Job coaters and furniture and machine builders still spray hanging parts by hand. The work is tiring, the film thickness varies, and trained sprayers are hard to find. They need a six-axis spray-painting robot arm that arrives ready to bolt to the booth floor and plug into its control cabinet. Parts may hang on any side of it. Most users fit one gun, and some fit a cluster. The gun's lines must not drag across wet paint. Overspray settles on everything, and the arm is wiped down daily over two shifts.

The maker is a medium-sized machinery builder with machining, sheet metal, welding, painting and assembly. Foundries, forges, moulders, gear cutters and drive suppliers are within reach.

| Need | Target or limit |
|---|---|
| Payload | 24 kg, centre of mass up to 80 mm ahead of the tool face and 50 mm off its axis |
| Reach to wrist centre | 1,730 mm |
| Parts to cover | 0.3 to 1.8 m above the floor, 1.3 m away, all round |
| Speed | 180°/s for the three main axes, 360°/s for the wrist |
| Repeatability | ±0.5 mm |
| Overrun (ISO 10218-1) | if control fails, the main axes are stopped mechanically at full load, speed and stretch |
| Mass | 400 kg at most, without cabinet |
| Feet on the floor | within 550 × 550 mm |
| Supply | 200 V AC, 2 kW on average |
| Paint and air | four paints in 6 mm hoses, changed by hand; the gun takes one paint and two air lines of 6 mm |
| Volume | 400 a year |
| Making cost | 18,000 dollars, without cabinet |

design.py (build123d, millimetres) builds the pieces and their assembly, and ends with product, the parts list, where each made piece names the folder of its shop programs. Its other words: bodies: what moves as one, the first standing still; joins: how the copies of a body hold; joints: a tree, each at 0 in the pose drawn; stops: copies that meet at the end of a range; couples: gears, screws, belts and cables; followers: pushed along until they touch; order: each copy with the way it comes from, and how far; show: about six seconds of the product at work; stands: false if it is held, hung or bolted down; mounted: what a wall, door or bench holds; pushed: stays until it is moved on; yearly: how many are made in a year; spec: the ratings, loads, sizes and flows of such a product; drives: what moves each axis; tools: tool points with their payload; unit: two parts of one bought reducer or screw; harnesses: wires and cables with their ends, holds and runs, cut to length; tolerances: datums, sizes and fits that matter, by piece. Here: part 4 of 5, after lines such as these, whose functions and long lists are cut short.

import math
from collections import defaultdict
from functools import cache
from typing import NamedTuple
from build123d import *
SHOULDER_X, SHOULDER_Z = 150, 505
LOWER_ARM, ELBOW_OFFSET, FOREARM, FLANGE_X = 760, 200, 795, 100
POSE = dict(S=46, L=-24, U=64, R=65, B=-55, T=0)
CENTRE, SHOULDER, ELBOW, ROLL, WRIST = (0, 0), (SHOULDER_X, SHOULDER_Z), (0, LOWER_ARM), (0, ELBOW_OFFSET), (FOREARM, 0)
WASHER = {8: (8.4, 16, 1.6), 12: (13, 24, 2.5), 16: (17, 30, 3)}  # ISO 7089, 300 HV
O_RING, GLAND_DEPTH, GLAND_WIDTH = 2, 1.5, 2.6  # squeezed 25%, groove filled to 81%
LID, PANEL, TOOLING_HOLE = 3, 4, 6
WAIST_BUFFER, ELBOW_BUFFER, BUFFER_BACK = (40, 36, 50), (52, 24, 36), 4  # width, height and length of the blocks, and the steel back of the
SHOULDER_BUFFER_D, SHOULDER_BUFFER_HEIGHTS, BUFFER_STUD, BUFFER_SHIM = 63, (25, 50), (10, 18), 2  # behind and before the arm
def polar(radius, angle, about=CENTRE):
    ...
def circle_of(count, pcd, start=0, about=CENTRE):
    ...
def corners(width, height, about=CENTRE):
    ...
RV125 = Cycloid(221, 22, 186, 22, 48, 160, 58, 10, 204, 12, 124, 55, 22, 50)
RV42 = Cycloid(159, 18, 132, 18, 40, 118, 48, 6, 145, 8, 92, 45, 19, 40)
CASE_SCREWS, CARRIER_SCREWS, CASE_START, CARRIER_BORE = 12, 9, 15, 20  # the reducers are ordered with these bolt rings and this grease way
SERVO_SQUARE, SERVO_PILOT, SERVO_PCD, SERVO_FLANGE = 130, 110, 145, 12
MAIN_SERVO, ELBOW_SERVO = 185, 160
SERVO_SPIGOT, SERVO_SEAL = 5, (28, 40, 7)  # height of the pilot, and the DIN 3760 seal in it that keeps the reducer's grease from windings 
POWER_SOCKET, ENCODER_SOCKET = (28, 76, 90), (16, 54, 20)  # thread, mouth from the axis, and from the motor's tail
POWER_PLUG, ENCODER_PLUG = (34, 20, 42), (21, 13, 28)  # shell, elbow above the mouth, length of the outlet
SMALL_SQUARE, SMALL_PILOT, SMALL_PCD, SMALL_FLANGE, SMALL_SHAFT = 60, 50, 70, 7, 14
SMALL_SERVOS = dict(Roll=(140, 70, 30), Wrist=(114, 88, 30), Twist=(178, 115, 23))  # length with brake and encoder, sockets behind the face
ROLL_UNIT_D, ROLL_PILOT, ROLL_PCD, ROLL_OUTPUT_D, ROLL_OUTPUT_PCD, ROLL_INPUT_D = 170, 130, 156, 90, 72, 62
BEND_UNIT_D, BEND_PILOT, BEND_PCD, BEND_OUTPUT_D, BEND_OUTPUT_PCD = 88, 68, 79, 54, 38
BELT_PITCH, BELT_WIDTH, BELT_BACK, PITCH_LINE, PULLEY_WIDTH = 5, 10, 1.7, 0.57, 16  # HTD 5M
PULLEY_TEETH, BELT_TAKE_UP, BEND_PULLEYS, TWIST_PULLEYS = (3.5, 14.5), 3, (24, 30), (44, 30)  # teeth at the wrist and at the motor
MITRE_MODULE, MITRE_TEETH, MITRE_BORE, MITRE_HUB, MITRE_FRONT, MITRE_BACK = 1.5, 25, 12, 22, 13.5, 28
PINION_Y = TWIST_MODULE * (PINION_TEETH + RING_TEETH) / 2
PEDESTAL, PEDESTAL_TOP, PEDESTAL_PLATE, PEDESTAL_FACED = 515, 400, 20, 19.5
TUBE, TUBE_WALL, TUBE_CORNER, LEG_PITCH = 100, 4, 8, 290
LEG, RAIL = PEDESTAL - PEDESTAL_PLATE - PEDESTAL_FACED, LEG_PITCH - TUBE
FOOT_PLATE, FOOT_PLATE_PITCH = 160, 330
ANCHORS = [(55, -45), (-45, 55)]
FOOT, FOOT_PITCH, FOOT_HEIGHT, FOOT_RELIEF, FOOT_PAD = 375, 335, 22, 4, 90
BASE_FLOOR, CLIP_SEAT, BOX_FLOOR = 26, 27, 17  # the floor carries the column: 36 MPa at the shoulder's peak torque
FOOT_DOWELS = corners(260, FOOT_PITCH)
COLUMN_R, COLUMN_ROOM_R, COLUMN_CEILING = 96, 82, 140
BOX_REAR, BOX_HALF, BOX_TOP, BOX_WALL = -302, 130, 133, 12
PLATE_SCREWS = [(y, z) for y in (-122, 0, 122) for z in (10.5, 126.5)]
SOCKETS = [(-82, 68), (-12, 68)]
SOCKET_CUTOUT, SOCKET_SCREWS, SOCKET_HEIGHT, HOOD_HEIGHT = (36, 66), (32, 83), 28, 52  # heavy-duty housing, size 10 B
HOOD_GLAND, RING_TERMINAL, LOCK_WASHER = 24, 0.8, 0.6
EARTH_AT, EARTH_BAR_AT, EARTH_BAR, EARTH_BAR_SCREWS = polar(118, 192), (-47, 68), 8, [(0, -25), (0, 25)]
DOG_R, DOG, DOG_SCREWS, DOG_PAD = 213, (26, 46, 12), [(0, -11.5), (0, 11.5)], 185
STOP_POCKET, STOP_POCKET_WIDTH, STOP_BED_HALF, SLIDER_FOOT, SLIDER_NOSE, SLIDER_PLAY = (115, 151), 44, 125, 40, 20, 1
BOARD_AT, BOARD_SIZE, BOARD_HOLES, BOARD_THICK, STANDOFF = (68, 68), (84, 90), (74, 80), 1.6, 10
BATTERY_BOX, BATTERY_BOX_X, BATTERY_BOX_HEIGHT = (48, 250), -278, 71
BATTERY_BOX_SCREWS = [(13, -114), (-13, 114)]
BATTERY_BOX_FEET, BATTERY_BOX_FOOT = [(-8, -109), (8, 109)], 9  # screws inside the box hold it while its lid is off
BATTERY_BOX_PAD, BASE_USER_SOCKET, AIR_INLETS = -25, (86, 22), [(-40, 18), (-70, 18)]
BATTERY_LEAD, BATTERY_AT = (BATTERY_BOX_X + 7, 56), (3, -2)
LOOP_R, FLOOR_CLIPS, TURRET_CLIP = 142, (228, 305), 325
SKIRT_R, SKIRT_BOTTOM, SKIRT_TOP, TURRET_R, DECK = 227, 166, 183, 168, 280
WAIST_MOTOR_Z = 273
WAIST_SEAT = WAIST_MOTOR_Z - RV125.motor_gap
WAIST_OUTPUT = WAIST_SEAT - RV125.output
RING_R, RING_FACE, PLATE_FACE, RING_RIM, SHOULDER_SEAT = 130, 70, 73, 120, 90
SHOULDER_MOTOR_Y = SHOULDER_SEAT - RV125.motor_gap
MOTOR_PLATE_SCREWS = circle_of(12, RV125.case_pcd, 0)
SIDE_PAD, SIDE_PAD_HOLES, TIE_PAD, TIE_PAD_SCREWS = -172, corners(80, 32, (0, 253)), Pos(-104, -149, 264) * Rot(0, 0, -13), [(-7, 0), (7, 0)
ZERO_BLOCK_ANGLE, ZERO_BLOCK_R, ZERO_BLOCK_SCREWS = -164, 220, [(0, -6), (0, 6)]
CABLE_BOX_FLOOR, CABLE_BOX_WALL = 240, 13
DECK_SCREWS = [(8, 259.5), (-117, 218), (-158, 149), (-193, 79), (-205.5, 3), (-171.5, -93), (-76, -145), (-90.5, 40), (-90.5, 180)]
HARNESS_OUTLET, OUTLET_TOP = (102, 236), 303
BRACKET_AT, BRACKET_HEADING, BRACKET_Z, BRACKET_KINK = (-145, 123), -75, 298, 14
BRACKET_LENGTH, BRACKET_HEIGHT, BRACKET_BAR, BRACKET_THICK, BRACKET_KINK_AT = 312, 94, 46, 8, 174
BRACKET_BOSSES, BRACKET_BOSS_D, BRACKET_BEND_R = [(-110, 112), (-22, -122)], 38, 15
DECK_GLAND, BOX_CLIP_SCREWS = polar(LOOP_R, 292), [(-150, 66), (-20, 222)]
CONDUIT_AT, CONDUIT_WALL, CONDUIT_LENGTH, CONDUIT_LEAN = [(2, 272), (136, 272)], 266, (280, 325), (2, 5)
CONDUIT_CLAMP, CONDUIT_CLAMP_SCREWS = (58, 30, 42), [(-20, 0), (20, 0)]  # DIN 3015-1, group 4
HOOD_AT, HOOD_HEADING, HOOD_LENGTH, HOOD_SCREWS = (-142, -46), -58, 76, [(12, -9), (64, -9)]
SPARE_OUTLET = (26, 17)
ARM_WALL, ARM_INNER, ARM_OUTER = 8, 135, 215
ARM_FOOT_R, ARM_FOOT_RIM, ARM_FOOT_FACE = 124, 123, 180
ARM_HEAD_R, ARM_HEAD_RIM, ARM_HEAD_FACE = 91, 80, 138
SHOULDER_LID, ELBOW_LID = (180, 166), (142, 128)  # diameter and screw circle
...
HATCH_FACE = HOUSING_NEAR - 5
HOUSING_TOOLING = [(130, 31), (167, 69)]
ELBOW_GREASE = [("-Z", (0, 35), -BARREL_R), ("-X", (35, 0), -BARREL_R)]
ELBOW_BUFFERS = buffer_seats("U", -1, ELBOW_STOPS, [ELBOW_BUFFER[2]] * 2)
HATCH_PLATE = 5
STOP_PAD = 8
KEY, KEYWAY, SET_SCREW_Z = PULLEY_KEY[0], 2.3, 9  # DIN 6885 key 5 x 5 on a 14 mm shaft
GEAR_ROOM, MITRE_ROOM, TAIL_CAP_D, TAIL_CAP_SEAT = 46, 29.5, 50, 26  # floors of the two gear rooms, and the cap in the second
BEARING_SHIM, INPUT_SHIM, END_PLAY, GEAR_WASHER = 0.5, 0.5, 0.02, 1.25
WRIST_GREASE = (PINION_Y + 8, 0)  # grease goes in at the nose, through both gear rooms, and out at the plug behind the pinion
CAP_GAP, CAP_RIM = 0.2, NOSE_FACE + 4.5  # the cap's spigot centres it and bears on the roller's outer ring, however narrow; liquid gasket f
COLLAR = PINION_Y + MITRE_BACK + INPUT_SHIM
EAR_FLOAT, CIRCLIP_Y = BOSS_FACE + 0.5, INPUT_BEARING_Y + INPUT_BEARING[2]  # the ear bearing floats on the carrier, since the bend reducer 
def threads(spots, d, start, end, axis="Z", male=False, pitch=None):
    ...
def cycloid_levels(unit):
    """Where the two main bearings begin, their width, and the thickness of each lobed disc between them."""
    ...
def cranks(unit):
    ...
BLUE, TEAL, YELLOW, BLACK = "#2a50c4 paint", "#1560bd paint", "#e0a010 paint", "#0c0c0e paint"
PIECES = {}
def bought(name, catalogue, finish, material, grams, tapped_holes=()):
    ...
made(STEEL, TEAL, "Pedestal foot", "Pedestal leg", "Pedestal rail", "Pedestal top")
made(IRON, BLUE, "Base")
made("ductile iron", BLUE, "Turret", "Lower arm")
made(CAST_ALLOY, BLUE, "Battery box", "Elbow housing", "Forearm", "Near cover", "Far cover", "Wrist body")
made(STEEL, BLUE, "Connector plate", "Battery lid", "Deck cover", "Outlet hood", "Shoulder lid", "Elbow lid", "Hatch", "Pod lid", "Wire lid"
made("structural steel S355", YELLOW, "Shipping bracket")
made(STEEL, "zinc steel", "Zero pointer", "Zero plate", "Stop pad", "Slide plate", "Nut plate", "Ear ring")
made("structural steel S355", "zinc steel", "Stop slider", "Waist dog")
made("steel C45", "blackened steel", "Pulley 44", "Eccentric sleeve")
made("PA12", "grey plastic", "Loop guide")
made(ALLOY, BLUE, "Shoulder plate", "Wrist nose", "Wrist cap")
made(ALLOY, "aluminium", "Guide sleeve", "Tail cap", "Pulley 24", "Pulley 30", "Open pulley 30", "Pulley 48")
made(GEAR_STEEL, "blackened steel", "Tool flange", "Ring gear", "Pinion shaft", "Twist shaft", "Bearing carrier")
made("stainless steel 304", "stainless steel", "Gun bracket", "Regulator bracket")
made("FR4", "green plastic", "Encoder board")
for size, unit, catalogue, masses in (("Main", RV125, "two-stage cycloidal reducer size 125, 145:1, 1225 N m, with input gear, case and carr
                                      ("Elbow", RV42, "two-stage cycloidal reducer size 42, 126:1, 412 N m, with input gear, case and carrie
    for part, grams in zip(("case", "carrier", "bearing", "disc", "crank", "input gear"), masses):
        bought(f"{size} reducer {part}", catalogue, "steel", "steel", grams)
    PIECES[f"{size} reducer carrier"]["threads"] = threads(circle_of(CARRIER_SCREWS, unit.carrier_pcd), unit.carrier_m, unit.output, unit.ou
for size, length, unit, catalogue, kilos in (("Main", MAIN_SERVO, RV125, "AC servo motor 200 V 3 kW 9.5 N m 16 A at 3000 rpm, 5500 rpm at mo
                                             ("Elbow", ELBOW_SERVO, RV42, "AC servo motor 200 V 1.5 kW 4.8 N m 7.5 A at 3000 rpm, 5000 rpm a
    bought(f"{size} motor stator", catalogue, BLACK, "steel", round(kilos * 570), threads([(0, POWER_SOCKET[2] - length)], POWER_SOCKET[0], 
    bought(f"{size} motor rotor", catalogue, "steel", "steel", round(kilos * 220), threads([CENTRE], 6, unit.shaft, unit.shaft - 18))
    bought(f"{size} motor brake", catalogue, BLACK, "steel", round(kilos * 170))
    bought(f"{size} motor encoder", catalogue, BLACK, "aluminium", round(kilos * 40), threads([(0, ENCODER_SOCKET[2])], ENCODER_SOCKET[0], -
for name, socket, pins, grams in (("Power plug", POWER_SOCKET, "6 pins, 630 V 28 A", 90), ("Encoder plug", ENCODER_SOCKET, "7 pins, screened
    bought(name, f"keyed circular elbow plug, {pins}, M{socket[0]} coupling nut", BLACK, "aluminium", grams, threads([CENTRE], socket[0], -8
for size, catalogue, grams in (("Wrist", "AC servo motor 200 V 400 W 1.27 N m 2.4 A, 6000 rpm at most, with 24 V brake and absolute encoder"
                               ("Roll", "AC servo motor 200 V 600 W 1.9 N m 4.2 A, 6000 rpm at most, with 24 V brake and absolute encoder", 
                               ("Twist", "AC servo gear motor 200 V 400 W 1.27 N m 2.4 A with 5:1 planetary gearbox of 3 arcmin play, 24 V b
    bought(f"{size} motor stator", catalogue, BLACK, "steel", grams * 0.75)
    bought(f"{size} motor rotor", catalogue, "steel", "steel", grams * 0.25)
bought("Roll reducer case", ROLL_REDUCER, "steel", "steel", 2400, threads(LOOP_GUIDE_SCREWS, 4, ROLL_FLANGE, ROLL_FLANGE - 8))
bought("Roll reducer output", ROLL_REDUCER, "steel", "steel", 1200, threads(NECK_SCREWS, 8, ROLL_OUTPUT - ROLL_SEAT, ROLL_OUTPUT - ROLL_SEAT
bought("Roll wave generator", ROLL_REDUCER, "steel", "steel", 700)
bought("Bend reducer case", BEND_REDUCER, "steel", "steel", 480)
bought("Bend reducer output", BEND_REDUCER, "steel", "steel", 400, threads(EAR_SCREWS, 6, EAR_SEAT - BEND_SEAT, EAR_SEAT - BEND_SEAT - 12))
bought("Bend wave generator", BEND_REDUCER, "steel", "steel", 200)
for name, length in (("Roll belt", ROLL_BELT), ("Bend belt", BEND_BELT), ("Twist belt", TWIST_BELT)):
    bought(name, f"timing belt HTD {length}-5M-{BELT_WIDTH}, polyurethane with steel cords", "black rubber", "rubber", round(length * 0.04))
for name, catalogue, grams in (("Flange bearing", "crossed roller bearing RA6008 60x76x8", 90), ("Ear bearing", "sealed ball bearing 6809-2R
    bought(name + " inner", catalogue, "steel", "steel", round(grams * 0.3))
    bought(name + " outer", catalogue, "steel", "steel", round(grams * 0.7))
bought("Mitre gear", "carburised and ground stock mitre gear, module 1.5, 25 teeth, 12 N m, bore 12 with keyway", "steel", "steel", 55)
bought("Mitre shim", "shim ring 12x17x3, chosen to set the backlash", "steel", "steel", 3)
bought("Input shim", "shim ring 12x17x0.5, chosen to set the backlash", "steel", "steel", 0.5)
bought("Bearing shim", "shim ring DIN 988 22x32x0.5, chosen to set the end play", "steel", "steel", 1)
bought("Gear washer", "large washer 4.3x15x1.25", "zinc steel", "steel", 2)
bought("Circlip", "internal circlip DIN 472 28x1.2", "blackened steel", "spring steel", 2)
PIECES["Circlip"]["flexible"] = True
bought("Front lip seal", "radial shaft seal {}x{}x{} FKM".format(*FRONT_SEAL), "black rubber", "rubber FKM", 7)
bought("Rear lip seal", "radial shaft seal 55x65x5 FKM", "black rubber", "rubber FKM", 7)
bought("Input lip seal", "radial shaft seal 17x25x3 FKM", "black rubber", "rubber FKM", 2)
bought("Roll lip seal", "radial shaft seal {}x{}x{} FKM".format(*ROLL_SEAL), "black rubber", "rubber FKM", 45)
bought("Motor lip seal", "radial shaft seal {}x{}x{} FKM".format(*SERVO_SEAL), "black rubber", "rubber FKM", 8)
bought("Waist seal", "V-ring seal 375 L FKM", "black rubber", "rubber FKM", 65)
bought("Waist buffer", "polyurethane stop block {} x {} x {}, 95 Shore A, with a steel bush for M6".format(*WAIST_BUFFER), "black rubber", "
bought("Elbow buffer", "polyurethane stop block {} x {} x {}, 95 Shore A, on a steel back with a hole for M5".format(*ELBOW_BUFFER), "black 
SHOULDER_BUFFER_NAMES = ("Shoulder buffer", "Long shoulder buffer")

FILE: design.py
for name, height in zip(SHOULDER_BUFFER_NAMES, SHOULDER_BUFFER_HEIGHTS):
    bought(name, f"polyurethane stop buffer {SHOULDER_BUFFER_D} x {height}, 95 Shore A, with stud M{BUFFER_STUD[0]}", "black rubber", "rubber", 70 + 3.6 * height, threads([CENTRE], BUFFER_STUD[0], 0, -BUFFER_STUD[1], male=True))
bought("Buffer shim", "shim ring 10.5x63x2, chosen from 0.5 to 4 so that the buffer stands 2 mm off the arm at its limit", "zinc steel", "steel", 48)
bought("Main O-ring", "O-ring 182x2 NBR", "black rubber", "rubber NBR", 2)
bought("Elbow O-ring", "O-ring 128x2 NBR", "black rubber", "rubber NBR", 2)
for name, bore in (("Motor O-ring", SERVO_PILOT), ("Plate O-ring", RV125.body_d), ("Carrier O-ring", CARRIER_BORE)):
    bought(name, f"O-ring {bore}x{O_RING} NBR", "black rubber", "rubber NBR", 2)
for teeth in sorted({*BEND_PULLEYS, *TWIST_PULLEYS}):
    bought(f"Pulley flange {teeth}", f"stock flange for a 5M pulley of {teeth} teeth", "zinc steel", "steel", round(teeth / 5))
    PIECES[f"Pulley {teeth}"]["set"] = True
bought("Mitre key", "parallel key DIN 6885 B 4x4x14, hardened", "steel", "steel", 2)
bought("Input key", "parallel key DIN 6885 A 4x4x18, hardened", "steel", "steel", 2)
for name in ("Grease plug", "Blanking plug"):
    PIECES[name] = {"bought": "ISO4026 M6x6", "finish": BLUE}
bought("Key", "parallel key DIN 6885 B 5x5x14", "steel", "steel", 2)
PIECES["Screw plug"] = {"bought": "ISO4026 M10x10"}
PIECES["Mesh screw"] = {"bought": f"ISO4026 M4x{MESH_SCREW}"}
bought("Earth lock washer", "serrated lock washer DIN 6798 A 5.3", "zinc steel", "steel", 0.3)
bought("Earth bar", "earth terminal bar, six ways of 4 mm2, nickel plated", "steel", "brass", 30)
bought("Anchor", "floor anchor stud M12 with nut and washer", "zinc steel", "steel", 70)
for name, d in (("Trunk clip", TRUNK_D), ("Loop clip", LOOP_D), ("Sleeve clip", SLEEVED_D), ("Hose clip", HOSES_D)):
    bought(name, f"rubber-lined P-clip DIN 3016, {d} mm", "zinc steel", "steel", d)
bought("Conduit clip", f"two-bolt tube clamp DIN 3015-1, {CONDUIT_D} mm, polyamide jaws with steel cover plate", "#1565d8 plastic", "PA6", 90)
for name, d, m in (("Trunk gland", BRANCH_D, 25), ("Lead gland", LEADS_D, 20), ("Pod gland", POD_LEADS_D, 20)):
    bought(name, f"split cable gland M{m} for {d} mm", "black plastic", "PA6", 10, threads([CENTRE], m, 0, -8, male=True))
bought("Conduit fitting", "split straight fitting M25 for corrugated conduit, sealed to IP66", "grey plastic", "PA6", 18, threads([CENTRE], 25, 0, -8, male=True))
bought("Outlet elbow", "elbow cable gland M20 with sealing washer and blind cap", "black plastic", "PA6", 25, threads([CENTRE], 20, 0, -10, male=True))
bought("Gland nut", "counter nut M20x1.5 for cable glands", "black plastic", "PA6", 2, threads([CENTRE], 20, 5, 0))
for name, length in zip(("Air conduit", "Paint conduit"), CONDUIT_LENGTH):
    bought(name, f"protective conduit 30 x 25, {length} long, with an elbow fitting and two gripping end bushes", "#1565d8 plastic", "PVC", round(length * 0.28))
bought("Hose grommet", "rubber grommet 22 x 14 for 5 mm sheet", "black rubber", "rubber FKM", 4)
bought("Lead grommet", "split sealing and strain relief grommet 13 x 8.5, with a flared mouth", "black rubber", "rubber FKM", 2)
bought("User socket", "capped bulkhead for the user's lines, M20", BLACK, "aluminium", 40, threads([CENTRE], 20, 0, -12, male=True))
bought("Air fitting", "push-in bulkhead fitting M10, 6 mm", "brass", "brass", 20, threads([CENTRE], 10, 0, -7, male=True))
POWER_SET = "heavy-duty connector set 10 B with locking lever, three modules of 3 x 40 A and 4 x 10 A, 400 V, pins on the robot, coded left"
SIGNAL_SET = "heavy-duty connector set 10 B with locking lever, 42 x 10 A, 250 V, sockets on the robot, coded right"
CONNECTORS = [("Power socket", "Power hood", POWER_SET), ("Bulkhead socket", "Plug hood", SIGNAL_SET)]
for socket, hood, catalogue in CONNECTORS:
    bought(socket, catalogue, "#9a9e9c paint", "aluminium", 190)
    bought(hood, catalogue, "#9a9e9c paint", "aluminium", 330)
bought("Standoff", "hexagon spacer M3 x 10, tapped through", "brass", "brass", 2, threads([CENTRE], 3, STANDOFF, 0))
bought("Battery pack", "lithium thionyl chloride pack 3.6 V 8 Ah, not rechargeable, fused, with leads and adhesive pad", "white plastic", "plastic", 80)
bought("Valve block", "colour-change manifold with four hand valves and two air through ports", "stainless steel", "stainless steel", 900)
bought("Regulator", "air-piloted paint regulator with two air through ports", "stainless steel", "stainless steel", 600, threads(REGULATOR_SCREWS, 5, 0, 10))
bought("Spray gun", "automatic air spray gun, 1.0 mm nozzle", "brass", "brass", 480, threads(GUN_SCREWS, 5, 0, 10))

FLOOR = Location()
BASE = Pos(0, 0, PEDESTAL)
TURRET = BASE * Rot(0, 0, POSE["S"])
ARM = TURRET * Pos(SHOULDER_X, 0, SHOULDER_Z) * Rot(0, POSE["L"], 0)
HOUSING = ARM * Pos(0, 0, LOWER_ARM) * Rot(0, POSE["U"], 0)
FORK = HOUSING * Pos(0, 0, ELBOW_OFFSET) * Rot(POSE["R"], 0, 0)
HAND = FORK * Pos(FOREARM, 0, 0) * Rot(0, POSE["B"], 0)
TOOL = HAND * Rot(POSE["T"], 0, 0)
PLACES, BODIES, JOINS, ORDER = defaultdict(list), defaultdict(list), [], []


def on(frame, side, at, level, spin=0):
    """A place on a link whose z points to that side."""
    return frame * Location(Plane(point(side, at, level), x_dir=plane(side, 0).x_dir, z_dir=direction(side))) * Rot(0, 0, spin)


def spot(frame, *xyz):
    return [round(v, 3) for v in (frame * Pos(*(xyz or (0, 0, 0)))).position]


def way(frame, x=0, y=0, z=0):
    return [round(v, 6) for v in ((frame * Pos(x, y, z)).position - frame.position).normalized()]


def copy_of(name, body, place):
    PLACES[name].append(place)
    BODIES[body].append(f"{name}-{len(PLACES[name])}")
    return BODIES[body][-1]


def step(names, place, travel):
    """A step of the assembly: these come along the place's z, from above it, or from below if the travel is negative."""
    ORDER.append({"put": names, "from": way(place, z=travel), "travel": abs(travel)} if travel else {"put": names})


def fit(name, body, place, travel=0, **joined):
    copy = copy_of(name, body, place)
    step([copy], place, travel)
    JOINS.extend([copy, other, how] for how, other in joined.items())
    return copy


def group(name, first, place, travel):
    """All steps from the one that puts that copy are done on the bench, and go in as one."""
    start = next(k for k, done in enumerate(ORDER) if first in done.get("put", []))
    ORDER[start:] = [{"group": name, "steps": ORDER[start:]}]
    step(["@" + name], place, travel)


def led_in(*moves):
    """The last step's way, from its place outward: each move is a frame and a vector in it."""
    ORDER[-1] = {"put": ORDER[-1]["put"], "path": [[math.hypot(*move) * v for v in way(frame, *move)] for frame, move in moves]}


def washers(m, body, frame, side, spots, level):
    PIECES[f"Washer M{m}"] = {"bought": f"ISO7089 M{m}"}
    step([copy_of(f"Washer M{m}", body, on(frame, side, at, level)) for at in spots], on(frame, side, CENTRE, 0), m)


def screws(m, length, body, frame, side, spots, level, kind="Screw", sunk=0):
    name, places, axis = f"{kind} M{m}x{length}", [on(frame, side, at, level) for at in spots], on(frame, side, CENTRE, 0)
    PIECES[name] = {"bought": f"ISO4762 M{m}x{length}", "finish": {"Cover screw": BLUE, "Earth screw": "zinc steel"}.get(kind, "zinc steel" if m == 5 else "blackened steel")}
    step([copy_of(name, body, place) for place in places], axis, length + 2 + sunk)


def dowels(d, length, body, frame, side, spots, level, pressed_in=None):
    name = f"Dowel {d}x{length}"
    PIECES[name] = {"bought": f"ISO2338 {d}x{length}"}
    pins = [copy_of(name, body, on(frame, side, at, level)) for at in spots]
    step(pins, on(frame, side, CENTRE, 0), length)
    JOINS.extend([pin, pressed_in, "press"] for pin in pins if pressed_in)


def lock_nuts(m, body, frame, side, spots, level):
    PIECES[f"Lock nut M{m}"] = {"bought": f"ISO7040 M{m}"}
    step([copy_of(f"Lock nut M{m}", body, on(frame, side, at, level)) for at in spots], on(frame, side, CENTRE, 0), 2 * m)


def clip(name, d, body, place, sunk=0, length=12):
    """A P-clip with its screw; gives the hold for the harness."""
    copy = fit(name, body, place, 10 + sunk)
    screws(6, length, body, place, "+Z", [CENTRE], CLIP_BAND, sunk=sunk)
    return {"by": copy, "at": spot(place, clip_reach(d), 0, d / 2 + CLIP_BAND), "along": way(place, y=1)}


def gland(name, body, place, grip=6):
    return {"by": fit(name, body, place, 12), "at": spot(place, 0, 0, grip), "along": way(place, z=1)}


def cycloid(size, unit, case_body, carrier_body, case, carrier):
    """A reducer with its O-ring, screwed to the link that carries the motor."""
    levels, width, thick = cycloid_levels(unit)
    parts = [copy_of(f"{size} reducer case", case_body, case), copy_of(f"{size} reducer carrier", carrier_body, carrier)]
    parts += [copy_of(f"{size} reducer bearing", case_body, case * Pos(0, 0, z)) for z in levels]
    parts += [copy_of(f"{size} reducer disc", carrier_body, carrier * Pos(0, 0, levels[0] + width + 0.5 + k * (thick + 1))) for k in (0, 1)]
    parts += [copy_of(f"{size} reducer crank", carrier_body, carrier * Pos(*at)) for at in cranks(unit)]
    step(parts, case, 0)
    fit(f"{size} O-ring", case_body, case * Pos(0, 0, -10), -20)
    group(f"{case_body} to {carrier_body} reducer", parts[0], case, 70)
    screws(unit.case_m, {10: 35, 6: 30}[unit.case_m], case_body, case, "+Z", circle_of(CASE_SCREWS, unit.case_pcd, CASE_START), unit.flange)


def servo(size, length, unit, axis, body, face, plug_turns):
    """A large motor with its input gear and its two plugs; gives the harness ends."""
    rotor, tail = axis + " rotor", face * Pos(0, 0, -length)
    parts = [copy_of(f"{size} motor stator", body, face), copy_of(f"{size} motor rotor", rotor, face), copy_of(f"{size} motor brake", body, tail * Pos(0, 0, 78)), copy_of(f"{size} motor encoder", body, tail)]
    step(parts, face, 0)
    fit("Motor lip seal", body, on(face, "-Z", CENTRE, SERVO_SPIGOT), -unit.shaft - 5, press=parts[0])
    fit("Motor O-ring", body, face, unit.shaft + 5)
    fit(f"{size} reducer input gear", rotor, face, unit.shaft)
    screws(6, 30, rotor, face, "+Z", [CENTRE], unit.shaft + 16)
    group(axis + " motor", parts[0], face, -90)
    screws(8, 25, body, face, "-Z", circle_of(4, SERVO_PCD, 45), -SERVO_FLANGE)
    ends = {}
    for name, socket, plug, turn, series in (("Power", POWER_SOCKET, POWER_PLUG, plug_turns[0], "M23 6"), ("Encoder", ENCODER_SOCKET, ENCODER_PLUG, plug_turns[1], "M17 7")):
        place = on(tail, "-X", (0, socket[2]), -socket[1], turn)
        ends[f"{axis} {name.lower()}"] = {"on": parts[0 if name == "Power" else 3], "drawn": fit(name + " plug", body, place, 10), "by": series, "at": spot(place, plug[2], 0, plug[1]), "out": way(place, x=1), "keyed": "insert turned for each axis"}
    return ends


def pulley_on(teeth, bore, body, place, kind="Pulley"):
    flanged = "set" in PIECES[f"{kind} {teeth}"]
    copy = fit(f"{kind} {teeth}", body, place, 0 if flanged else 20)
    if flanged:
        JOINS.append([copy, fit(f"Pulley flange {teeth}", body, place, 5), "stake"])
        group(body + " pulley", copy, place, 20)
    fit("Set screw", body, on(place, "-X", (0, SET_SCREW_Z), -bore / 2 + 0.01 - 4), 24)
    return copy


def small_servo(size, axis, body, face, teeth, pulley_z, plate=None):
    """A small motor with its pulley and, in the forearm, its slide plate."""
    parts = [copy_of(f"{size} motor stator", body, face), copy_of(f"{size} motor rotor", axis + " rotor", face)]
    step(parts, face, 0)
    if plate:
        fit("Slide plate", body, plate)
        ORDER[-1].update({"from": way(face, z=1), "travel": 40})
        screws(4, 12, body, face, "-Z", circle_of(4, SMALL_PCD, 45), -SMALL_FLANGE)
    pulley_on(teeth, SMALL_SHAFT, axis + " rotor", face * Pos(0, 0, pulley_z), "Pulley" if plate else "Open pulley")
    group(axis + " motor", parts[0], face, SMALL_SERVOS[size][0] + 30 if plate else -150)


def belt(name, body, first, second):
    toward = (first.inverse() * second).position
    return copy_of(name, body, first * Pos(0, 0, (sum(PULLEY_TEETH) - BELT_WIDTH) / 2) * Rot(0, 0, math.degrees(math.atan2(toward.Y, toward.X))))


def bearing(name, inner_body, outer_body, place, travel, shaft=None, housing=None):
    rings = [copy_of(name + " inner", inner_body, place), copy_of(name + " outer", outer_body, place)]
    step(rings, place, travel)
    JOINS.extend([ring, other, "press"] for ring, other in zip(rings, (shaft, housing)) if other)


PIECES["Set screw"] = {"bought": "ISO4026 M4x4"}

# Cap screws are of class 12.9; they and the set screws go in with threadlocker, the plugs with thread sealant, the earth screws dry.
# Covers, lids and the faces of the wrist's gear case get liquid gasket, which has no thickness here

# ---------------------------------------------------------------- pedestal, MAG fillet welded
PEDESTAL_UNDER = PEDESTAL - PEDESTAL_FACED
fit("Pedestal top", "base", Pos(0, 0, PEDESTAL_UNDER))
QUARTERS = [Rot(0, 0, 90 * k) for k in range(4)]
for quarter in QUARTERS:
    fit("Pedestal leg", "base", quarter * Pos(LEG_PITCH / 2, LEG_PITCH / 2, PEDESTAL_PLATE), -20, weld="Pedestal top-1")
for k, quarter in enumerate(QUARTERS):
    rail = copy_of("Pedestal rail", "base", on(quarter, "+X", (LEG_PITCH / 2, PEDESTAL_UNDER - TUBE / 2), -RAIL / 2))
    step([rail], on(quarter, "+Y", CENTRE, 0), 120)
    JOINS += [[rail, f"Pedestal leg-{n % 4 + 1}", "weld"] for n in (k, k + 1)]
FEET = [quarter * Pos(FOOT_PLATE_PITCH / 2, FOOT_PLATE_PITCH / 2) for quarter in QUARTERS]
for k, foot in enumerate(FEET):
    fit("Pedestal foot", "base", foot, -20, weld=f"Pedestal leg-{k + 1}")
group("pedestal", "Pedestal top-1", FLOOR, 0)
step([copy_of("Anchor", "base", foot * Pos(*at, PEDESTAL_PLATE)) for foot in FEET for at in ANCHORS], FLOOR, 30)
MOUNTED = [name for name in BODIES["base"] if name.startswith(("Anchor", "Pedestal foot"))]
dowels(12, 30, "base", BASE, "+Z", FOOT_DOWELS[2:], -12, "Pedestal top-1")

# ---------------------------------------------------------------- base and waist, joined on the bench with the harness loop between them
HOLDS, ENDS = {}, {}
fit("Base", "base", BASE)
fit("Carrier O-ring", "base", on(BASE, "-Z", CENTRE, WAIST_OUTPUT), -10)
fit("Grease plug", "base", on(BASE, "-Z", CENTRE, COLUMN_CEILING), 10)
for place in WAIST_BUFFERS:
    fit("Waist buffer", "base", BASE * place, 55)
    screws(6, 25, "base", BASE * place, "+Z", [WAIST_BUFFER_SCREW], WAIST_BUFFER_BUSH, sunk=25)
SLIDER_PLACE, MATE_PLACE = on(BASE, "+Z", (-DOG_R, 0), STOP_POCKET[0]), on(BASE, "-Z", ZERO_MATE_AT, STOP_POCKET[1] + ZERO_SHEET, 180 - ZERO_BLOCK_ANGLE)
step([copy_of("Stop slider", "slider", SLIDER_PLACE)], BASE, 55)
fit("Waist seal", "base", BASE * Pos(0, 0, SKIRT_BOTTOM), 15, press="Base-1")
fit("Zero pointer", "base", MATE_PLACE, -10)
screws(5, 10, "base", MATE_PLACE, "-Z", ZERO_BLOCK_SCREWS, 0)
for name, at, angle in zip(("floor", "loop"), FLOOR_CLIP_SCREWS, FLOOR_CLIPS):
    HOLDS[name] = clip("Trunk clip", TRUNK_D, "base", on(BASE, "+Z", at, CLIP_SEAT, angle))
EARTH_PLACE = on(BASE, "+Z", EARTH_AT, CLIP_SEAT)
fit("Earth lock washer", "base", EARTH_PLACE * Pos(0, 0, RING_TERMINAL), 10)
screws(5, 10, "base", EARTH_PLACE, "+Z", [CENTRE], RING_TERMINAL + LOCK_WASHER, "Earth screw")
EARTH_SCREW = BODIES["base"][-1]
fit("Turret", "turret", TURRET)
step([copy_of("Grease plug", "turret", on(TURRET, "+Z", at, DECK)) for at in WAIST_GREASE], TURRET, 8)
fit("Waist dog", "turret", on(TURRET, "+Z", (DOG_R, 0), SKIRT_BOTTOM - DOG[2]), -10)  # more dogs in the skirt's other holes shorten the range
screws(12, 30, "turret", TURRET, "+Z", moved(DOG_SCREWS, (DOG_R, 0)), DOG_PAD)
cycloid("Main", RV125, "turret", "base", on(TURRET, "-Z", CENTRE, WAIST_SEAT), on(BASE, "-Z", CENTRE, WAIST_SEAT))
HOLDS["boss"] = clip("Trunk clip", TRUNK_D, "turret", on(TURRET, "-Z", TURRET_CLIP_SCREW, SKIRT_TOP, -TURRET_CLIP))
group("turret", "Turret-1", TURRET, 60)
screws(12, 40, "base", BASE, "-Z", circle_of(CARRIER_SCREWS, RV125.carrier_pcd), COLUMN_CEILING)
group("waist", "Base-1", BASE, 40)
for hand in (-1, 1):
    pair = [at for at in corners(FOOT_PITCH, FOOT_PITCH) if hand * at[1] > 0]
    washers(16, "base", BASE, "+Z", pair, FOOT_HEIGHT)
    led_in((BASE, (0, 0, 16)), (BASE, (0, hand * 140, 0)))
    screws(16, 45, "base", BASE, "+Z", pair, FOOT_HEIGHT + WASHER[16][2])
    led_in((BASE, (0, 0, 50)), (BASE, (0, hand * 140, 0)))
ENDS |= servo("Main", MAIN_SERVO, RV125, "S", "turret", on(TURRET, "-Z", CENTRE, WAIST_MOTOR_Z, -90), (130, 180))

# ---------------------------------------------------------------- shoulder
cycloid("Main", RV125, "turret", "lower arm", on(TURRET, "+Y", SHOULDER, SHOULDER_SEAT), on(ARM, "+Y", CENTRE, SHOULDER_SEAT))
PLATE_PLACE = on(TURRET, "-Y", SHOULDER, PLATE_FACE)
fit("Shoulder plate", "turret", PLATE_PLACE)
fit("Plate O-ring", "turret", PLATE_PLACE, -10)
for port in PLATE_GREASE:
    fit("Grease plug", "turret", on(PLATE_PLACE, *port), 8)
group("shoulder plate", "Shoulder plate-1", PLATE_PLACE, 0)
ORDER[-1]["path"] = [[7 * v for v in way(TURRET, y=-1)], [260 * v for v in way(TURRET, x=-0.25, z=1)]]
screws(6, 20, "turret", PLATE_PLACE, "+Z", MOTOR_PLATE_SCREWS, PLATE_SCREW_SEAT, "Cover screw")
ENDS |= servo("Main", MAIN_SERVO, RV125, "L", "turret", on(TURRET, "+Y", SHOULDER, SHOULDER_MOTOR_Y), (35, -40))
for name, place in zip(SHOULDER_BUFFER_NAMES, SHOULDER_BUFFERS):
    fit("Buffer shim", "turret", TURRET * place, 10)
    fit(name, "turret", TURRET * place * Pos(0, 0, BUFFER_SHIM), 22)
fit("Lower arm", "lower arm", ARM)
for at, output in ((CENTRE, SHOULDER_SEAT + RV125.output), (ELBOW, ELBOW_SEAT + RV42.output)):
    fit("Carrier O-ring", "lower arm", on(ARM, "+Y", at, output), -40)
    fit("Grease plug", "lower arm", on(ARM, "+Y", at, output + 15), 25)
fit("Zero plate", "lower arm", on(ARM, "+X", ZERO_PLATE_AT, ZERO_PLATE_X), 10)
screws(4, 12, "lower arm", ARM, "+X", moved(ZERO_PLATE_SCREWS, ZERO_PLATE_AT), ZERO_PLATE_X + PANEL)
screws(5, 10, "lower arm", ARM, "+X", [SHOULDER_LUG_SCREW], SHOULDER_LUG_FRONT)
group("lower arm", "Lower arm-1", on(ARM, "+Y", CENTRE, 0), 40)
screws(12, 35, "lower arm", ARM, "+Y", circle_of(CARRIER_SCREWS, RV125.carrier_pcd), SHOULDER_SEAT + RV125.output + 15)
step([copy_of("Screw plug", "turret", on(TURRET, "+Z", at, RING_LUG_TOP)) for at in LUG_PLUGS], TURRET, 12)
screws(6, 12, "turret", TURRET, "-Y", RING_PAD_HOLES[-1:], RING_PAD_FACE)

# ---------------------------------------------------------------- elbow and roll drive
fit("Elbow housing", "elbow", HOUSING)
step([copy_of("Blanking plug", "elbow", on(HOUSING, "+Y", at, HOUSING_FAR)) for at in HOUSING_TOOLING], on(HOUSING, "+Y", CENTRE, 0), 8)
for side, at, top in ELBOW_GREASE:
    fit("Grease plug", "elbow", on(HOUSING, side, at, top + 0.3), 10)

cycloid("Elbow", RV42, "elbow", "lower arm", on(HOUSING, "+Y", CENTRE, ELBOW_SEAT), on(ARM, "+Y", ELBOW, ELBOW_SEAT))
ENDS |= servo("Elbow", ELBOW_SERVO, RV42, "U", "elbow", on(HOUSING, "+Y", CENTRE, ELBOW_MOTOR_Y), (180, 195))
for place in ELBOW_BUFFERS:
    fit("Elbow buffer", "elbow", HOUSING * place, 12)
    screws(5, 12, "elbow", HOUSING * place, "+Z", [CENTRE], BUFFER_BACK, sunk=ELBOW_BUFFER[2])
ROLL_MOTOR_FACE, ROLL_UNIT, ROLL_PULLEY = on(HOUSING, "+X", ROLL_MOTOR, POD_REAR, -90), on(HOUSING, "+X", ROLL, ROLL_SEAT), on(HOUSING, "-X", ROLL, ROLL_PULLEY_X + sum(PULLEY_TEETH))
# The belt goes in at the pod's mouth. Each pulley has one rim, and enters the belt with its open side, the reducer's from the front and the motor's from the rear.
step([copy_of("Nut plate", "elbow", on(HOUSING, "+X", ROLL_MOTOR, ROLL_REAR + 10))], on(HOUSING, "+Y", CENTRE, 0), 85)
step([belt("Roll belt", "elbow", ROLL_PULLEY, ROLL_MOTOR_FACE)], on(HOUSING, "+Y", CENTRE, 0), 170)
step([copy_of("Roll reducer case", "elbow", ROLL_UNIT), copy_of("Roll reducer output", "forearm", on(FORK, "+X", CENTRE, ROLL_SEAT)), copy_of("Roll wave generator", "R input", ROLL_UNIT)], ROLL_UNIT, 0)
pulley_on(48, ROLL_INPUT_D, "R input", ROLL_PULLEY)
group("roll reducer", "Roll reducer case-1", ROLL_UNIT, 85)
screws(6, 40, "elbow", ROLL_UNIT, "+Z", circle_of(8, ROLL_PCD, 22.5), ROLL_FLANGE)
fit("Loop guide", "elbow", ROLL_UNIT * Pos(0, 0, ROLL_FLANGE), 30)
screws(4, 12, "elbow", ROLL_UNIT, "+Z", LOOP_GUIDE_SCREWS, ROLL_FLANGE + LOOP_GUIDE / 2, sunk=18)
fit("Roll lip seal", "elbow", on(HOUSING, "+X", ROLL, ROLL_RIM - ROLL_SEAL[2]), 15, press="Elbow housing-1")
small_servo("Roll", "R", "elbow", ROLL_MOTOR_FACE, 30, ROLL_PULLEY_X - POD_REAR)
screws(4, 20, "elbow", ROLL_MOTOR_FACE, "-Z", circle_of(4, SMALL_PCD, 45), -SMALL_FLANGE)
fit("Guide sleeve", "elbow", on(HOUSING, "+X", ROLL, ROLL_REAR), -95)
screws(4, 12, "elbow", HOUSING, "-X", moved(SLEEVE_SCREWS, ROLL), ROLL_REAR - 4)
fit("Stop pad", "elbow", on(HOUSING, "-Z", STOP_PAD_AT, STOP_PAD_Z), 10)
screws(5, 20, "elbow", HOUSING, "-Z", moved(STOP_PAD_SCREWS, STOP_PAD_AT), STOP_PAD_Z - STOP_PAD)
group("elbow", "Elbow housing-1", on(ARM, "-Y", CENTRE, 0), 50)
screws(8, 35, "lower arm", ARM, "+Y", circle_of(CARRIER_SCREWS, RV42.carrier_pcd, 0, ELBOW), ELBOW_SEAT + RV42.output + 15)
for name, at, face, (_, pcd) in (("Shoulder lid", CENTRE, ARM_FOOT_FACE, SHOULDER_LID), ("Elbow lid", ELBOW, ARM_HEAD_FACE, ELBOW_LID)):
    fit(name, "lower arm", on(ARM, "+Y", at, face), 20)
    screws(5, 12, "lower arm", ARM, "+Y", circle_of(4, pcd, 45, at), face + LID, "Cover screw")

# ---------------------------------------------------------------- the main harness is led on to the elbow and the motor leads are threaded; clips and split glands then close round them
WAIST_HOLDS, ARM_STANDS = set(HOLDS), BODIES["lower arm"][-1]
HOLDS["outlet"] = gland("Conduit fitting", "turret", on(TURRET, "+Z", HARNESS_OUTLET, OUTLET_TOP), 22)
for k, at in enumerate(ARM_CLIPS):
    HOLDS[f"arm{k + 1}"] = clip("Sleeve clip", SLEEVED_D, "lower arm", on(ARM, "+Y", at, ARM_OUTER + 2))
for name, at, heading in zip(("box", "bend"), BOX_CLIP_SCREWS, (172, 90)):
    HOLDS[name] = clip("Hose clip", HOSES_D, "turret", on(TURRET, "+Z", at, CABLE_BOX_FLOOR, heading), sunk=DECK - CABLE_BOX_FLOOR)
HOLDS["deck"] = gland("Trunk gland", "turret", on(TURRET, "+Z", DECK_GLAND, DECK))
HOLDS["side"] = gland("Conduit fitting", "elbow", on(HOUSING, "+Y", SIDE_GLAND, STOP_LUG_TOP), 22)
HOLDS["pod"] = gland("Pod gland", "elbow", on(HOUSING, "+Y", ROLL_GLAND, HOUSING_FAR))
HOLDS["top"] = gland("Lead gland", "elbow", on(HOUSING, "+Z", ELBOW_GLAND, 140))
HOLDS["wrist"] = gland("Lead gland", "elbow", on(HOUSING, "+Y", WRIST_GLAND, HOUSING_FAR))
HOLDS["roll"] = gland("Lead gland", "elbow", on(HOUSING, "+Y", LOOP_GLAND, LOOP_GLAND_PAD))

# ---------------------------------------------------------------- forearm and wrist; the leads are laid in the neck's ring room as it is offered up
fit("Forearm", "forearm", FORK)
dowels(6, 16, "forearm", FORK, "-X", [NECK_DOWEL], ROLL_OUTPUT + NECK_DOWEL_DEPTH, "Forearm-1")
group("forearm", "Forearm-1", on(FORK, "+X", CENTRE, 0), 30)
washers(8, "forearm", FORK, "+X", NECK_SCREWS, CHANNEL_REAR)
screws(8, 100, "forearm", FORK, "+X", NECK_SCREWS, CHANNEL_REAR + WASHER[8][2])
HOLDS["neck"] = gland("Lead grommet", "forearm", on(FORK, "+X", polar(ROLL_LOOP_R, LOOP_EXIT), CHANNEL_REAR), -2)

TWIST_AXIS, PINION_AXIS, BEND_AXIS, FLANGE_AXIS = on(HAND, "+X", CENTRE, 0), on(HAND, "+X", PINION, 0), on(FORK, "+Y", WRIST, 0), on(TOOL, "+X", CENTRE, 0)
BOSS_AXIS, TWIST_INPUT = on(HAND, "+Y", CENTRE, 0), on(HAND, "+Y", CENTRE, 0, 180 / MITRE_TEETH)
# Body and nose are a numbered pair: they are screwed together bare, lined up on mandrels in the flange's and the sleeve's seats, and reamed for their dowels.
fit("Wrist body", "wrist", HAND)
fit("Rear lip seal", "wrist", on(HAND, "-X", CENTRE, GEAR_ROOM), -30, press="Wrist body-1")
bearing("Ear bearing", "forearm", "wrist", BEND_AXIS * Pos(0, 0, BOSS_FACE - EAR_BEARING[2]), 15, housing="Wrist body-1")
fit("Bearing shim", "wrist", on(HAND, "+X", ECCENTRIC_AT, PINION_BEARING_X - BEARING_SHIM - END_PLAY), 40)
dowels(4, 10, "wrist", TWIST_AXIS, "+Z", NOSE_DOWELS, WRIST_FACE - 5, "Wrist body-1")
fit("Wrist nose", "wrist", TWIST_AXIS * Pos(0, 0, WRIST_FACE))
fit("Grease plug", "wrist", on(TWIST_AXIS, "+Z", WRIST_GREASE, NOSE_FACE), 8)
bearing("Flange bearing", "flange", "wrist", TWIST_AXIS * Pos(0, 0, ROLLER_X), 15)
fit("Pinion shaft", "T pinion", PINION_AXIS)
bearing("Pinion bearing", "T pinion", "wrist", PINION_AXIS * Pos(0, 0, PINION_BEARING_X), -30, shaft="Pinion shaft-1")
bearing("Pinion bearing", "T pinion", "wrist", PINION_AXIS * Pos(0, 0, WRIST_FACE), 15, shaft="Pinion shaft-1")
fit("Mitre shim", "T pinion", PINION_AXIS * Pos(0, 0, MITRE_BACK), -20)
step([copy_of("Mitre key", "T pinion", PINION_AXIS)], on(PINION_AXIS, "+X", CENTRE, 0), 10)
fit("Eccentric sleeve", "wrist", on(HAND, "-X", ECCENTRIC_AT, ECCENTRIC_END), -45)
step([copy_of("Ring gear", "flange", FLANGE_AXIS)], BOSS_AXIS, -15)
group("twist gears", "Pinion shaft-1", TWIST_AXIS, -25)
fit("Tool flange", "flange", FLANGE_AXIS, 60, press="Ring gear-1")
group("nose", "Wrist nose-1", TWIST_AXIS, 60)
step([copy_of("Mesh screw", "wrist", on(HAND, "+Y", at, PINION_Y + ECCENTRIC_FLAT + MESH_SCREW)) for at in MESH_SCREWS], BOSS_AXIS, 25)
fit("Wrist cap", "wrist", TWIST_AXIS, 25)
fit("Front lip seal", "wrist", TWIST_AXIS * Pos(0, 0, CAP_FACE - FRONT_SEAL[2]), 20, press="Wrist cap-1")
screws(4, 40, "wrist", TWIST_AXIS, "+Z", NOSE_SCREWS, CAP_RIM, "Cover screw")
group("wrist", "Wrist body-1", on(FORK, "+X", CENTRE, 0), 130)

BEND_UNIT, BEND_PULLEY, TWIST_PULLEY = BEND_AXIS * Pos(0, 0, BEND_SEAT), on(FORK, "-Y", WRIST, -FORK_HALF), TWIST_INPUT * Pos(0, 0, FORK_HALF)
step([copy_of("Bend reducer case", "forearm", BEND_UNIT), copy_of("Bend reducer output", "wrist", BOSS_AXIS * Pos(0, 0, BEND_SEAT)), copy_of("Bend wave generator", "B input", BEND_UNIT)], BEND_UNIT, 0)
pulley_on(BEND_PULLEYS[0], SMALL_SHAFT, "B input", BEND_PULLEY)
group("bend reducer", "Bend reducer case-1", BEND_UNIT, -55)
screws(4, 16, "forearm", BEND_UNIT, "-Z", circle_of(8, BEND_PCD, 22.5), -8)
# The ear's dowel slides through the ear into the reducer's blind hole, and the ear ring shuts it in.
dowels(6, 18, "wrist", HAND, "+Y", [EAR_DOWEL], EAR_SEAT - 8)
led_in((HAND, (0, 26, 0)), (HAND, (-70, 0, 0)))
fit("Ear ring", "wrist", BOSS_AXIS * Pos(0, 0, EAR_INNER))
led_in((HAND, (0, 15, 0)), (HAND, (-70, 0, 0)))
screws(6, 25, "wrist", HAND, "+Y", EAR_SCREWS, EAR_INNER + LID)
led_in((HAND, (0, 27, 0)), (HAND, (-70, 0, 0)))
# The pinion's mitre gear slides on to its seat and key by hand; a screw, driven through the plug's hole, clamps it against its shim.
# Once the shim is chosen, the seat gets anaerobic retaining compound against fretting.
fit("Mitre gear", "T pinion", PINION_AXIS)
led_in((HAND, (-15.5, 0, 0)), (HAND, (0, 70, 0)))
fit("Gear washer", "T pinion", PINION_AXIS * Pos(0, 0, MITRE_FRONT - GEAR_WASHER))
led_in((HAND, (-8, 0, 0)), (HAND, (0, 70, 0)))
screws(4, 10, "T pinion", PINION_AXIS, "-Z", [CENTRE], MITRE_FRONT - GEAR_WASHER, sunk=50)
fit("Screw plug", "wrist", on(HAND, "-X", PINION, -BOSS_R), 12)
fit("Tail cap", "wrist", BOSS_AXIS, press="Wrist body-1")
bearing("Tail bearing", "T input", "wrist", BOSS_AXIS * Pos(0, 0, TAIL_BEARING_Y), 10, housing="Tail cap-1")
group("tail cap", "Tail cap-1", BOSS_AXIS, 0)
led_in((HAND, (0, -15, 0)), (HAND, (-70, 0, 0)))
fit("Bearing carrier", "forearm", BEND_AXIS)
fit("Input lip seal", "forearm", BEND_AXIS * Pos(0, 0, INPUT_SEAL_SEAT - INPUT_SEAL[2]), -20, press="Bearing carrier-1")
fit("Twist shaft", "T input", TWIST_INPUT)
bearing("Input bearing", "T input", "forearm", BEND_AXIS * Pos(0, 0, INPUT_BEARING_Y), 30, shaft="Twist shaft-1")
group("twist shaft", "Twist shaft-1", TWIST_INPUT, 70)
fit("Circlip", "forearm", BEND_AXIS * Pos(0, 0, CIRCLIP_Y), 25, snap="Bearing carrier-1")
fit("Input shim", "T input", TWIST_INPUT * Pos(0, 0, COLLAR - INPUT_SHIM), -55)
fit("Input key", "T input", TWIST_INPUT)
led_in((TWIST_INPUT, (3, 0, 0)), (TWIST_INPUT, (0, 0, -50)))
fit("Mitre gear", "T input", TWIST_INPUT * Pos(0, 0, PINION_Y), -55, press="Twist shaft-1")
step([copy_of("Key", "T input", TWIST_INPUT)], on(TWIST_PULLEY, "+X", CENTRE, 0), 10)
group("twist input", "Bearing carrier-1", BEND_AXIS, 70)
screws(4, 12, "forearm", BEND_AXIS, "+Z", circle_of(4, 68, 45), CARRIER_SEAT + 5)
JOINS.append([pulley_on(TWIST_PULLEYS[0], SMALL_SHAFT, "T input", TWIST_PULLEY), "Twist shaft-1", "press"])

# These two belts run outside the prongs: each is looped over its pulleys with the motor slid forward, and tensioned by sliding it back.
BEND_MOTOR_FACE, TWIST_MOTOR_FACE = on(FORK, "-Y", BEND_MOTOR, -MOTOR_SEAT), on(FORK, "+Y", TWIST_MOTOR, TWIST_SEAT, 180)
small_servo("Wrist", "B", "forearm", BEND_MOTOR_FACE, BEND_PULLEYS[1], FORK_HALF - MOTOR_SEAT, on(FORK, "-Y", BEND_MOTOR, -MOTOR_SEAT))
screws(4, 12, "forearm", FORK, "-Y", moved(SLIDE_SCREWS, BEND_MOTOR), -MOTOR_SEAT - MOTOR_PLATE)
ORDER.append({"put": [belt("Bend belt", "forearm", BEND_PULLEY, BEND_MOTOR_FACE)], "in_place": "wound"})
small_servo("Twist", "T", "forearm", TWIST_MOTOR_FACE, TWIST_PULLEYS[1], FORK_HALF - TWIST_SEAT, on(FORK, "-Y", TWIST_MOTOR, TWIST_SEAT + MOTOR_PLATE))
screws(4, 12, "forearm", FORK, "+Y", moved(SLIDE_SCREWS, TWIST_MOTOR), TWIST_SEAT + MOTOR_PLATE)
ORDER.append({"put": [belt("Twist belt", "forearm", TWIST_PULLEY, TWIST_MOTOR_FACE)], "in_place": "wound"})

# ---------------------------------------------------------------- connector plate and covers
fit("Wire lid", "forearm", FORK * Pos(0, 0, CHANNEL_ROOF - LID))
led_in((FORK, (0, 0, -0.5)), (FORK, (12, 0, 0)), (FORK, (0, 0, -130)))
screws(4, 10, "forearm", FORK, "-Z", WIRE_LID_SCREWS, CHANNEL_ROOF - LID)
BATTERY_PLACE = on(BASE, "+Z", (BATTERY_BOX_X, 0), BOX_TOP)
fit("Battery box", "base", BATTERY_PLACE)
fit("Battery pack", "base", BATTERY_PLACE * Pos(*BATTERY_AT), -35, glue="Battery box-1")  # by a peel-off foam pad, so that it can be changed
fit("User socket", "base", on(BATTERY_PLACE, "-X", BASE_USER_SOCKET, BATTERY_BOX_PAD), 20)
fit("Air fitting", "base", on(BATTERY_PLACE, "-X", AIR_INLETS[1], BATTERY_BOX_PAD), 15)
fit("Screw plug", "base", on(BATTERY_PLACE, "-X", AIR_INLETS[0], BATTERY_BOX_PAD - 3), 15)
group("battery box", "Battery box-1", on(BASE, "-X", CENTRE, 0), 90)
screws(6, 20, "base", BATTERY_PLACE, "+Z", BATTERY_BOX_FEET, BATTERY_BOX_FOOT, "Cover screw", sunk=BATTERY_BOX_HEIGHT - BATTERY_BOX_FOOT)
BOARD_PLACE = on(BASE, "+X", BOARD_AT, BOX_REAR + STANDOFF)
fit("Connector plate", "base", on(BASE, "+X", CENTRE, BOX_REAR - PANEL))
step([copy_of("Standoff", "base", BOARD_PLACE * Pos(*at, -STANDOFF)) for at in corners(*BOARD_HOLES)], BOARD_PLACE, 10)
screws(3, 8, "base", BOARD_PLACE, "-Z", corners(*BOARD_HOLES), -STANDOFF - PANEL)
fit("Encoder board", "base", BOARD_PLACE, 10)
screws(3, 6, "base", BOARD_PLACE, "+Z", corners(*BOARD_HOLES), BOARD_THICK)
BAR_PLACE = on(BASE, "+X", EARTH_BAR_AT, BOX_REAR)
fit("Earth bar", "base", BAR_PLACE, 10)
screws(4, 12, "base", BAR_PLACE, "+Z", EARTH_BAR_SCREWS, EARTH_BAR, "Earth screw")
SOCKET_PLACES = [on(BASE, "-X", at, BOX_REAR - PANEL, 180) for at in SOCKETS]
for (socket, _, _), place in zip(CONNECTORS, SOCKET_PLACES):
    fit(socket, "base", place, 15)
    screws(4, 8, "base", place, "+Z", corners(*SOCKET_SCREWS), 4)
group("connector plate", "Connector plate-1", BOARD_PLACE, -45)
screws(5, 12, "base", BASE, "-X", PLATE_SCREWS, BOX_REAR - PANEL)
for (_, hood, _), place in zip(CONNECTORS, SOCKET_PLACES):
    fit(hood, "base", place * Pos(0, 0, SOCKET_HEIGHT), 30)
step([copy_of("Battery lid", "base", BATTERY_PLACE * Pos(0, 0, BATTERY_BOX_HEIGHT))], on(BASE, "-X", CENTRE, 0), 60)
screws(6, 20, "base", BATTERY_PLACE, "+Z", BATTERY_BOX_SCREWS, BATTERY_BOX_HEIGHT + LID, "Cover screw")
fit("Deck cover", "turret", TURRET * Pos(0, 0, DECK))
HOOD_PLACE, POINTER_PLACE = on(TURRET, "+Z", HOOD_AT, DECK + LID, HOOD_HEADING), on(TURRET, "+Z", ZERO_BLOCK_AT, SKIRT_TOP, ZERO_BLOCK_ANGLE)
fit("Outlet elbow", "turret", HOOD_PLACE * Pos(*SPARE_OUTLET), 15)
fit("Gland nut", "turret", on(HOOD_PLACE, "-Z", SPARE_OUTLET, -LID), 15)
fit("Outlet hood", "turret", HOOD_PLACE, 40)
screws(5, 12, "turret", HOOD_PLACE, "+Z", HOOD_SCREWS, HOOD_SHEET, "Cover screw", sunk=40)
lock_nuts(5, "turret", TURRET, "-Z", moved(HOOD_SCREWS, HOOD_AT, HOOD_HEADING), DECK)
group("deck cover", "Deck cover-1", TURRET, 30)
screws(5, 12, "turret", TURRET, "+Z", DECK_SCREWS, DECK + LID, "Cover screw", sunk=40)
screws(5, 10, "turret", TURRET * TIE_PAD, "-Y", TIE_PAD_SCREWS, 0, "Cover screw")
fit("Zero pointer", "turret", POINTER_PLACE, 25)
screws(5, 10, "turret", POINTER_PLACE, "+Z", ZERO_BLOCK_SCREWS, ZERO_SHEET)

step([copy_of("Shipping bracket", "turret", TURRET * BRACKET_PLACE)], TURRET, 10)
washers(12, "turret", TURRET, "+Z", BRACKET_BOSSES, BRACKET_Z + BRACKET_THICK)
screws(12, 30, "turret", TURRET, "+Z", BRACKET_BOSSES, BRACKET_Z + BRACKET_THICK + WASHER[12][2], sunk=BRACKET_HEIGHT)
HATCH_PLACE = on(HOUSING, "-Y", CENTRE, HATCH_FACE)
fit("Hatch", "elbow", HATCH_PLACE)
fit("Air fitting", "elbow", HATCH_PLACE * Pos(*AIR_OUTLET, HATCH_PLATE), 15)
group("hatch", "Hatch-1", HATCH_PLACE, 20)
screws(5, 16, "elbow", HOUSING, "-Y", HATCH_SCREWS, HATCH_FACE - HATCH_PLATE, "Cover screw")
fit("User socket", "elbow", on(HOUSING, "-Y", USER_SOCKET, HATCH_FACE - HATCH_PLATE), 20)
fit("Pod lid", "elbow", on(HOUSING, "-Y", CENTRE, POD_OUTER + LID))
POD_HOLD = clip("Loop clip", LOOP_D, "elbow", on(HOUSING, "+Y", HOSE_CLIP, POD_OUTER + LID, -145))
lock_nuts(6, "elbow", HOUSING, "-Y", [HOSE_CLIP], POD_OUTER)
group("pod lid", "Pod lid-1", on(HOUSING, "+Y", CENTRE, 0), 20)
screws(4, 12, "elbow", HOUSING, "+Y", POD_SCREWS, POD_OUTER + LID, "Cover screw")
for name, side, hand in (("Near cover", "-Y", -1), ("Far cover", "+Y", 1)):
    fit(name, "forearm", on(FORK, "-Y", CENTRE, hand * FORK_HALF), -hand * 30)
    screws(4, 12, "forearm", FORK, side, COVER_SCREWS, hand * (FORK_HALF + COVER_RIM), "Cover screw")

# ---------------------------------------------------------------- valves, regulator and gun
VALVE_PLACE, REGULATOR_PLACE = on(ARM, "+Y", VALVE_BLOCK_AT, ARM_OUTER + 2), on(HOUSING, "+Y", REGULATOR_AT, REGULATOR_Y, 180)
GUN_PLACE = TOOL * Pos(FLANGE_X + GUN_X, 0, -GUN_DROP)
fit("Valve block", "lower arm", VALVE_PLACE, 20)
screws(6, 25, "lower arm", VALVE_PLACE, "+Z", VALVE_BLOCK_SCREWS, 15)
CONDUITS = []
for name, at, lean in zip(("Air conduit", "Paint conduit"), CONDUIT_AT, CONDUIT_LEAN):
    wall = on(TURRET, "+Y", at, CONDUIT_WALL, -lean)
    CONDUITS.append(on(wall, "-Y", (0, CONDUIT_CLAMP[2] / 2), CONDUIT_STUB))
    jaws = fit("Conduit clip", "turret", wall)
    fit(name, "turret", CONDUITS[-1], -max(CONDUIT_LENGTH) - CONDUIT_STUB, clamp=jaws)
    group(name.lower(), jaws, wall, 30)
    screws(6, 55, "turret", wall, "+Z", CONDUIT_CLAMP_SCREWS, CONDUIT_CLAMP[2] + LID)
ARM_HOSE_HOLD = clip("Hose clip", HOSES_D, "lower arm", on(ARM, "+Y", ARM_HOSE_CLIP, ARM_OUTER + 2, 180))
fit("Regulator bracket", "elbow", on(HOUSING, "-Y", CENTRE, REGULATOR_Y))
GUN_HOSE_HOLD = clip("Hose clip", HOSES_D, "elbow", on(HOUSING, "+Y", REGULATOR_CLIP, REGULATOR_Y), length=16)
lock_nuts(6, "elbow", HOUSING, "-Y", [REGULATOR_CLIP], REGULATOR_Y - REGULATOR_SHEET)
group("regulator bracket", "Regulator bracket-1", HOUSING, 10)
screws(6, 16, "elbow", HOUSING, "+Z", REGULATOR_PAD_SCREWS, REGULATOR_PAD + REGULATOR_SHEET)
fit("Regulator", "elbow", REGULATOR_PLACE, 10)
screws(5, 12, "elbow", REGULATOR_PLACE, "-Z", REGULATOR_SCREWS, -REGULATOR_SHEET)
dowels(4, 10, "flange", FLANGE_AXIS, "+Z", FLANGE_DOWELS, FLANGE_X - 5, "Tool flange-1")
fit("Gun bracket", "flange", FLANGE_AXIS * Pos(0, 0, FLANGE_X), 10)
screws(4, 12, "flange", FLANGE_AXIS, "+Z", FLANGE_SCREWS, FLANGE_X + GUN_SHEET)
GROMMET_HOLD = gland("Hose grommet", "flange", FLANGE_AXIS * Pos(0, 0, FLANGE_X), GUN_SHEET / 2)
fit("Spray gun", "flange", GUN_PLACE)
ORDER[-1].update({"from": way(TOOL, x=1), "travel": 70})
screws(5, 12, "flange", GUN_PLACE, "-Z", GUN_SCREWS, -GUN_SHEET)


# ================================================================ wiring
# The cabinet is left out; its two cables end at the base.
#   Rail       source                    volts      amps              goes to
#   motors     six servo amplifiers      200 AC     see MOTOR_WIRES   U, V, W of each motor, by the power socket and the main harness; S and L peak at 44 A
#                                                                     for under a second and U at 20 A, on 40 A contacts; R at 12 A, B and T at 7 A, on 10 A contacts
#   earth      the cabinet's earth       0          -                 frame of the power socket, earth bar, then a bare land on the base and the large motors; the small ones have a pin each
#   brakes     six brake outputs         24 DC      0.5 or 0.3 each   signal socket, then each motor's spring-applied brake, on two more pins of its power plug
#   encoders   the amplifiers' supply    5 DC       0.75 in all       signal socket, encoder board J1, then J2 to J7 and a screened cable each
#   screens    earth bar                 0          -                 frame of the signal socket and the cabinet cable's screen, J1, then the drain wire of each of the six cables
#   backup     battery pack              3.6 DC     under 0.001       encoder board J8, a diode, then the same six cables
# The stop buttons and the booth's door switch are wired to the cabinet: they open its contactors and the brake supply, so the motors lose
# their power and the brakes close. The breakers and fuses of motors, brakes and encoders are there too; the battery pack has its own fuse.
# There is no fan and no limit switch: the cabinet's safety unit reads each axis from its absolute encoder, and stops one that nears its limit too fast.
# The buffers of S, L and U hold the drives' peak torque, and take a fully loaded, outstretched arm at half speed.
MOTOR_WIRES = dict(S=("AWG12", 16), L=("AWG12", 16), U=("AWG16", 7.5), R=("AWG20", 4.2), B=("AWG22", 2.4), T=("AWG22", 2.4))
ENCODER_CABLE_D = 3.6


def breakout(frame, at, along):
    return {"at": spot(frame, *at), "along": way(frame, *along)}


def end(on_copy, by, frame, at, out, **more):
    return {"on": on_copy, "by": by, "at": spot(frame, *at), "out": way(frame, *out), **{word: way(frame, *v) if isinstance(v, tuple) else v for word, v in more.items()}}


def open_end(body, frame, at, out):
    return {"by": "open", "body": body, "at": spot(frame, *at), "out": way(frame, *out)}


def led(frame, *spots):
    return [spot(frame, *at) for at in spots]


def round_waist(frame, *spots):
    return [spot(frame, *polar(LOOP_R, angle), z) for angle, z in spots]


def round_neck(*spots):
    return [spot(HOUSING, x, *polar(ROLL_LOOP_R, angle, ROLL)) for angle, x in spots]


def terminals(on_copy, place, level, spots, **more):
    """Screw terminals on the face of a unit at that level."""
    middle = [sum(at[k] for at in spots) / len(spots) for k in (0, 1)]
    return end(on_copy, "screw", place, (*middle, level), (0, 0, math.copysign(1, level)), pins={str(k): spot(place, *at, level) for k, at in enumerate(spots, 1)}, **more)


def earth_ways(*ways):
    return terminals("Earth bar-1", BAR_PLACE, EARTH_BAR, [(0, 7 * (k - 3.5)) for k in ways], mm2=4)


def plug_pair(name, series, body, frame, at, along, first, second, **more):
    """The two halves of a plug pair in the line, which runs along that way from the first harness into the second."""
    return [{"by": series, "body": body, "mates": f"{other}.{name}", "at": spot(frame, *at), "out": way(frame, *(hand * v for v in along)), **more} for hand, other in ((-1, second), (1, first))]


def covered(cover, *via):
    return {"via": list(via), "cover": cover}


def hose(first, second, colour, d=6):
    return {"kind": f"{colour} {'PU' if colour == 'blue' else 'PTFE'} hose {d}x{d - 2}", "d": d, "from": first, "to": second}


# ---------------------------------------------------------------- main harness and motor leads where they run inside
# The main harness is clipped into the open base, and to the turret while that hangs over it; the rest is led on once the elbow stands.
# It ends in plug pairs under the deck cover and behind the elbow's hatch. Each set of motor leads is made and tested on the bench, and is changed by itself.
for axis, size, face, leaves in (("B", "Wrist", BEND_MOTOR_FACE, -1), ("T", "Twist", TWIST_MOTOR_FACE, 1)):
    for name, plug, across in (("power", "Micro-Fit 2x3", -6), ("encoder", "JST PHD 2x4", 6)):
        ENDS[f"{axis} {name}"] = end(f"{size} motor stator-1", plug, face, (32, across, -SMALL_SERVOS[size][1]), (1, 0, 0), row=(0, 1, 0), exit=(0, 0, leaves), after="Twist belt-1")
for name, plug, along in (("power", "M12 power", 10), ("encoder", "M12 8", -10)):
    ENDS[f"R {name}"] = end("Roll motor stator-1", plug, ROLL_MOTOR_FACE, (32, 6, along - SMALL_SERVOS["Roll"][1]), (1, 0, 0), exit=(0, 1, 0))
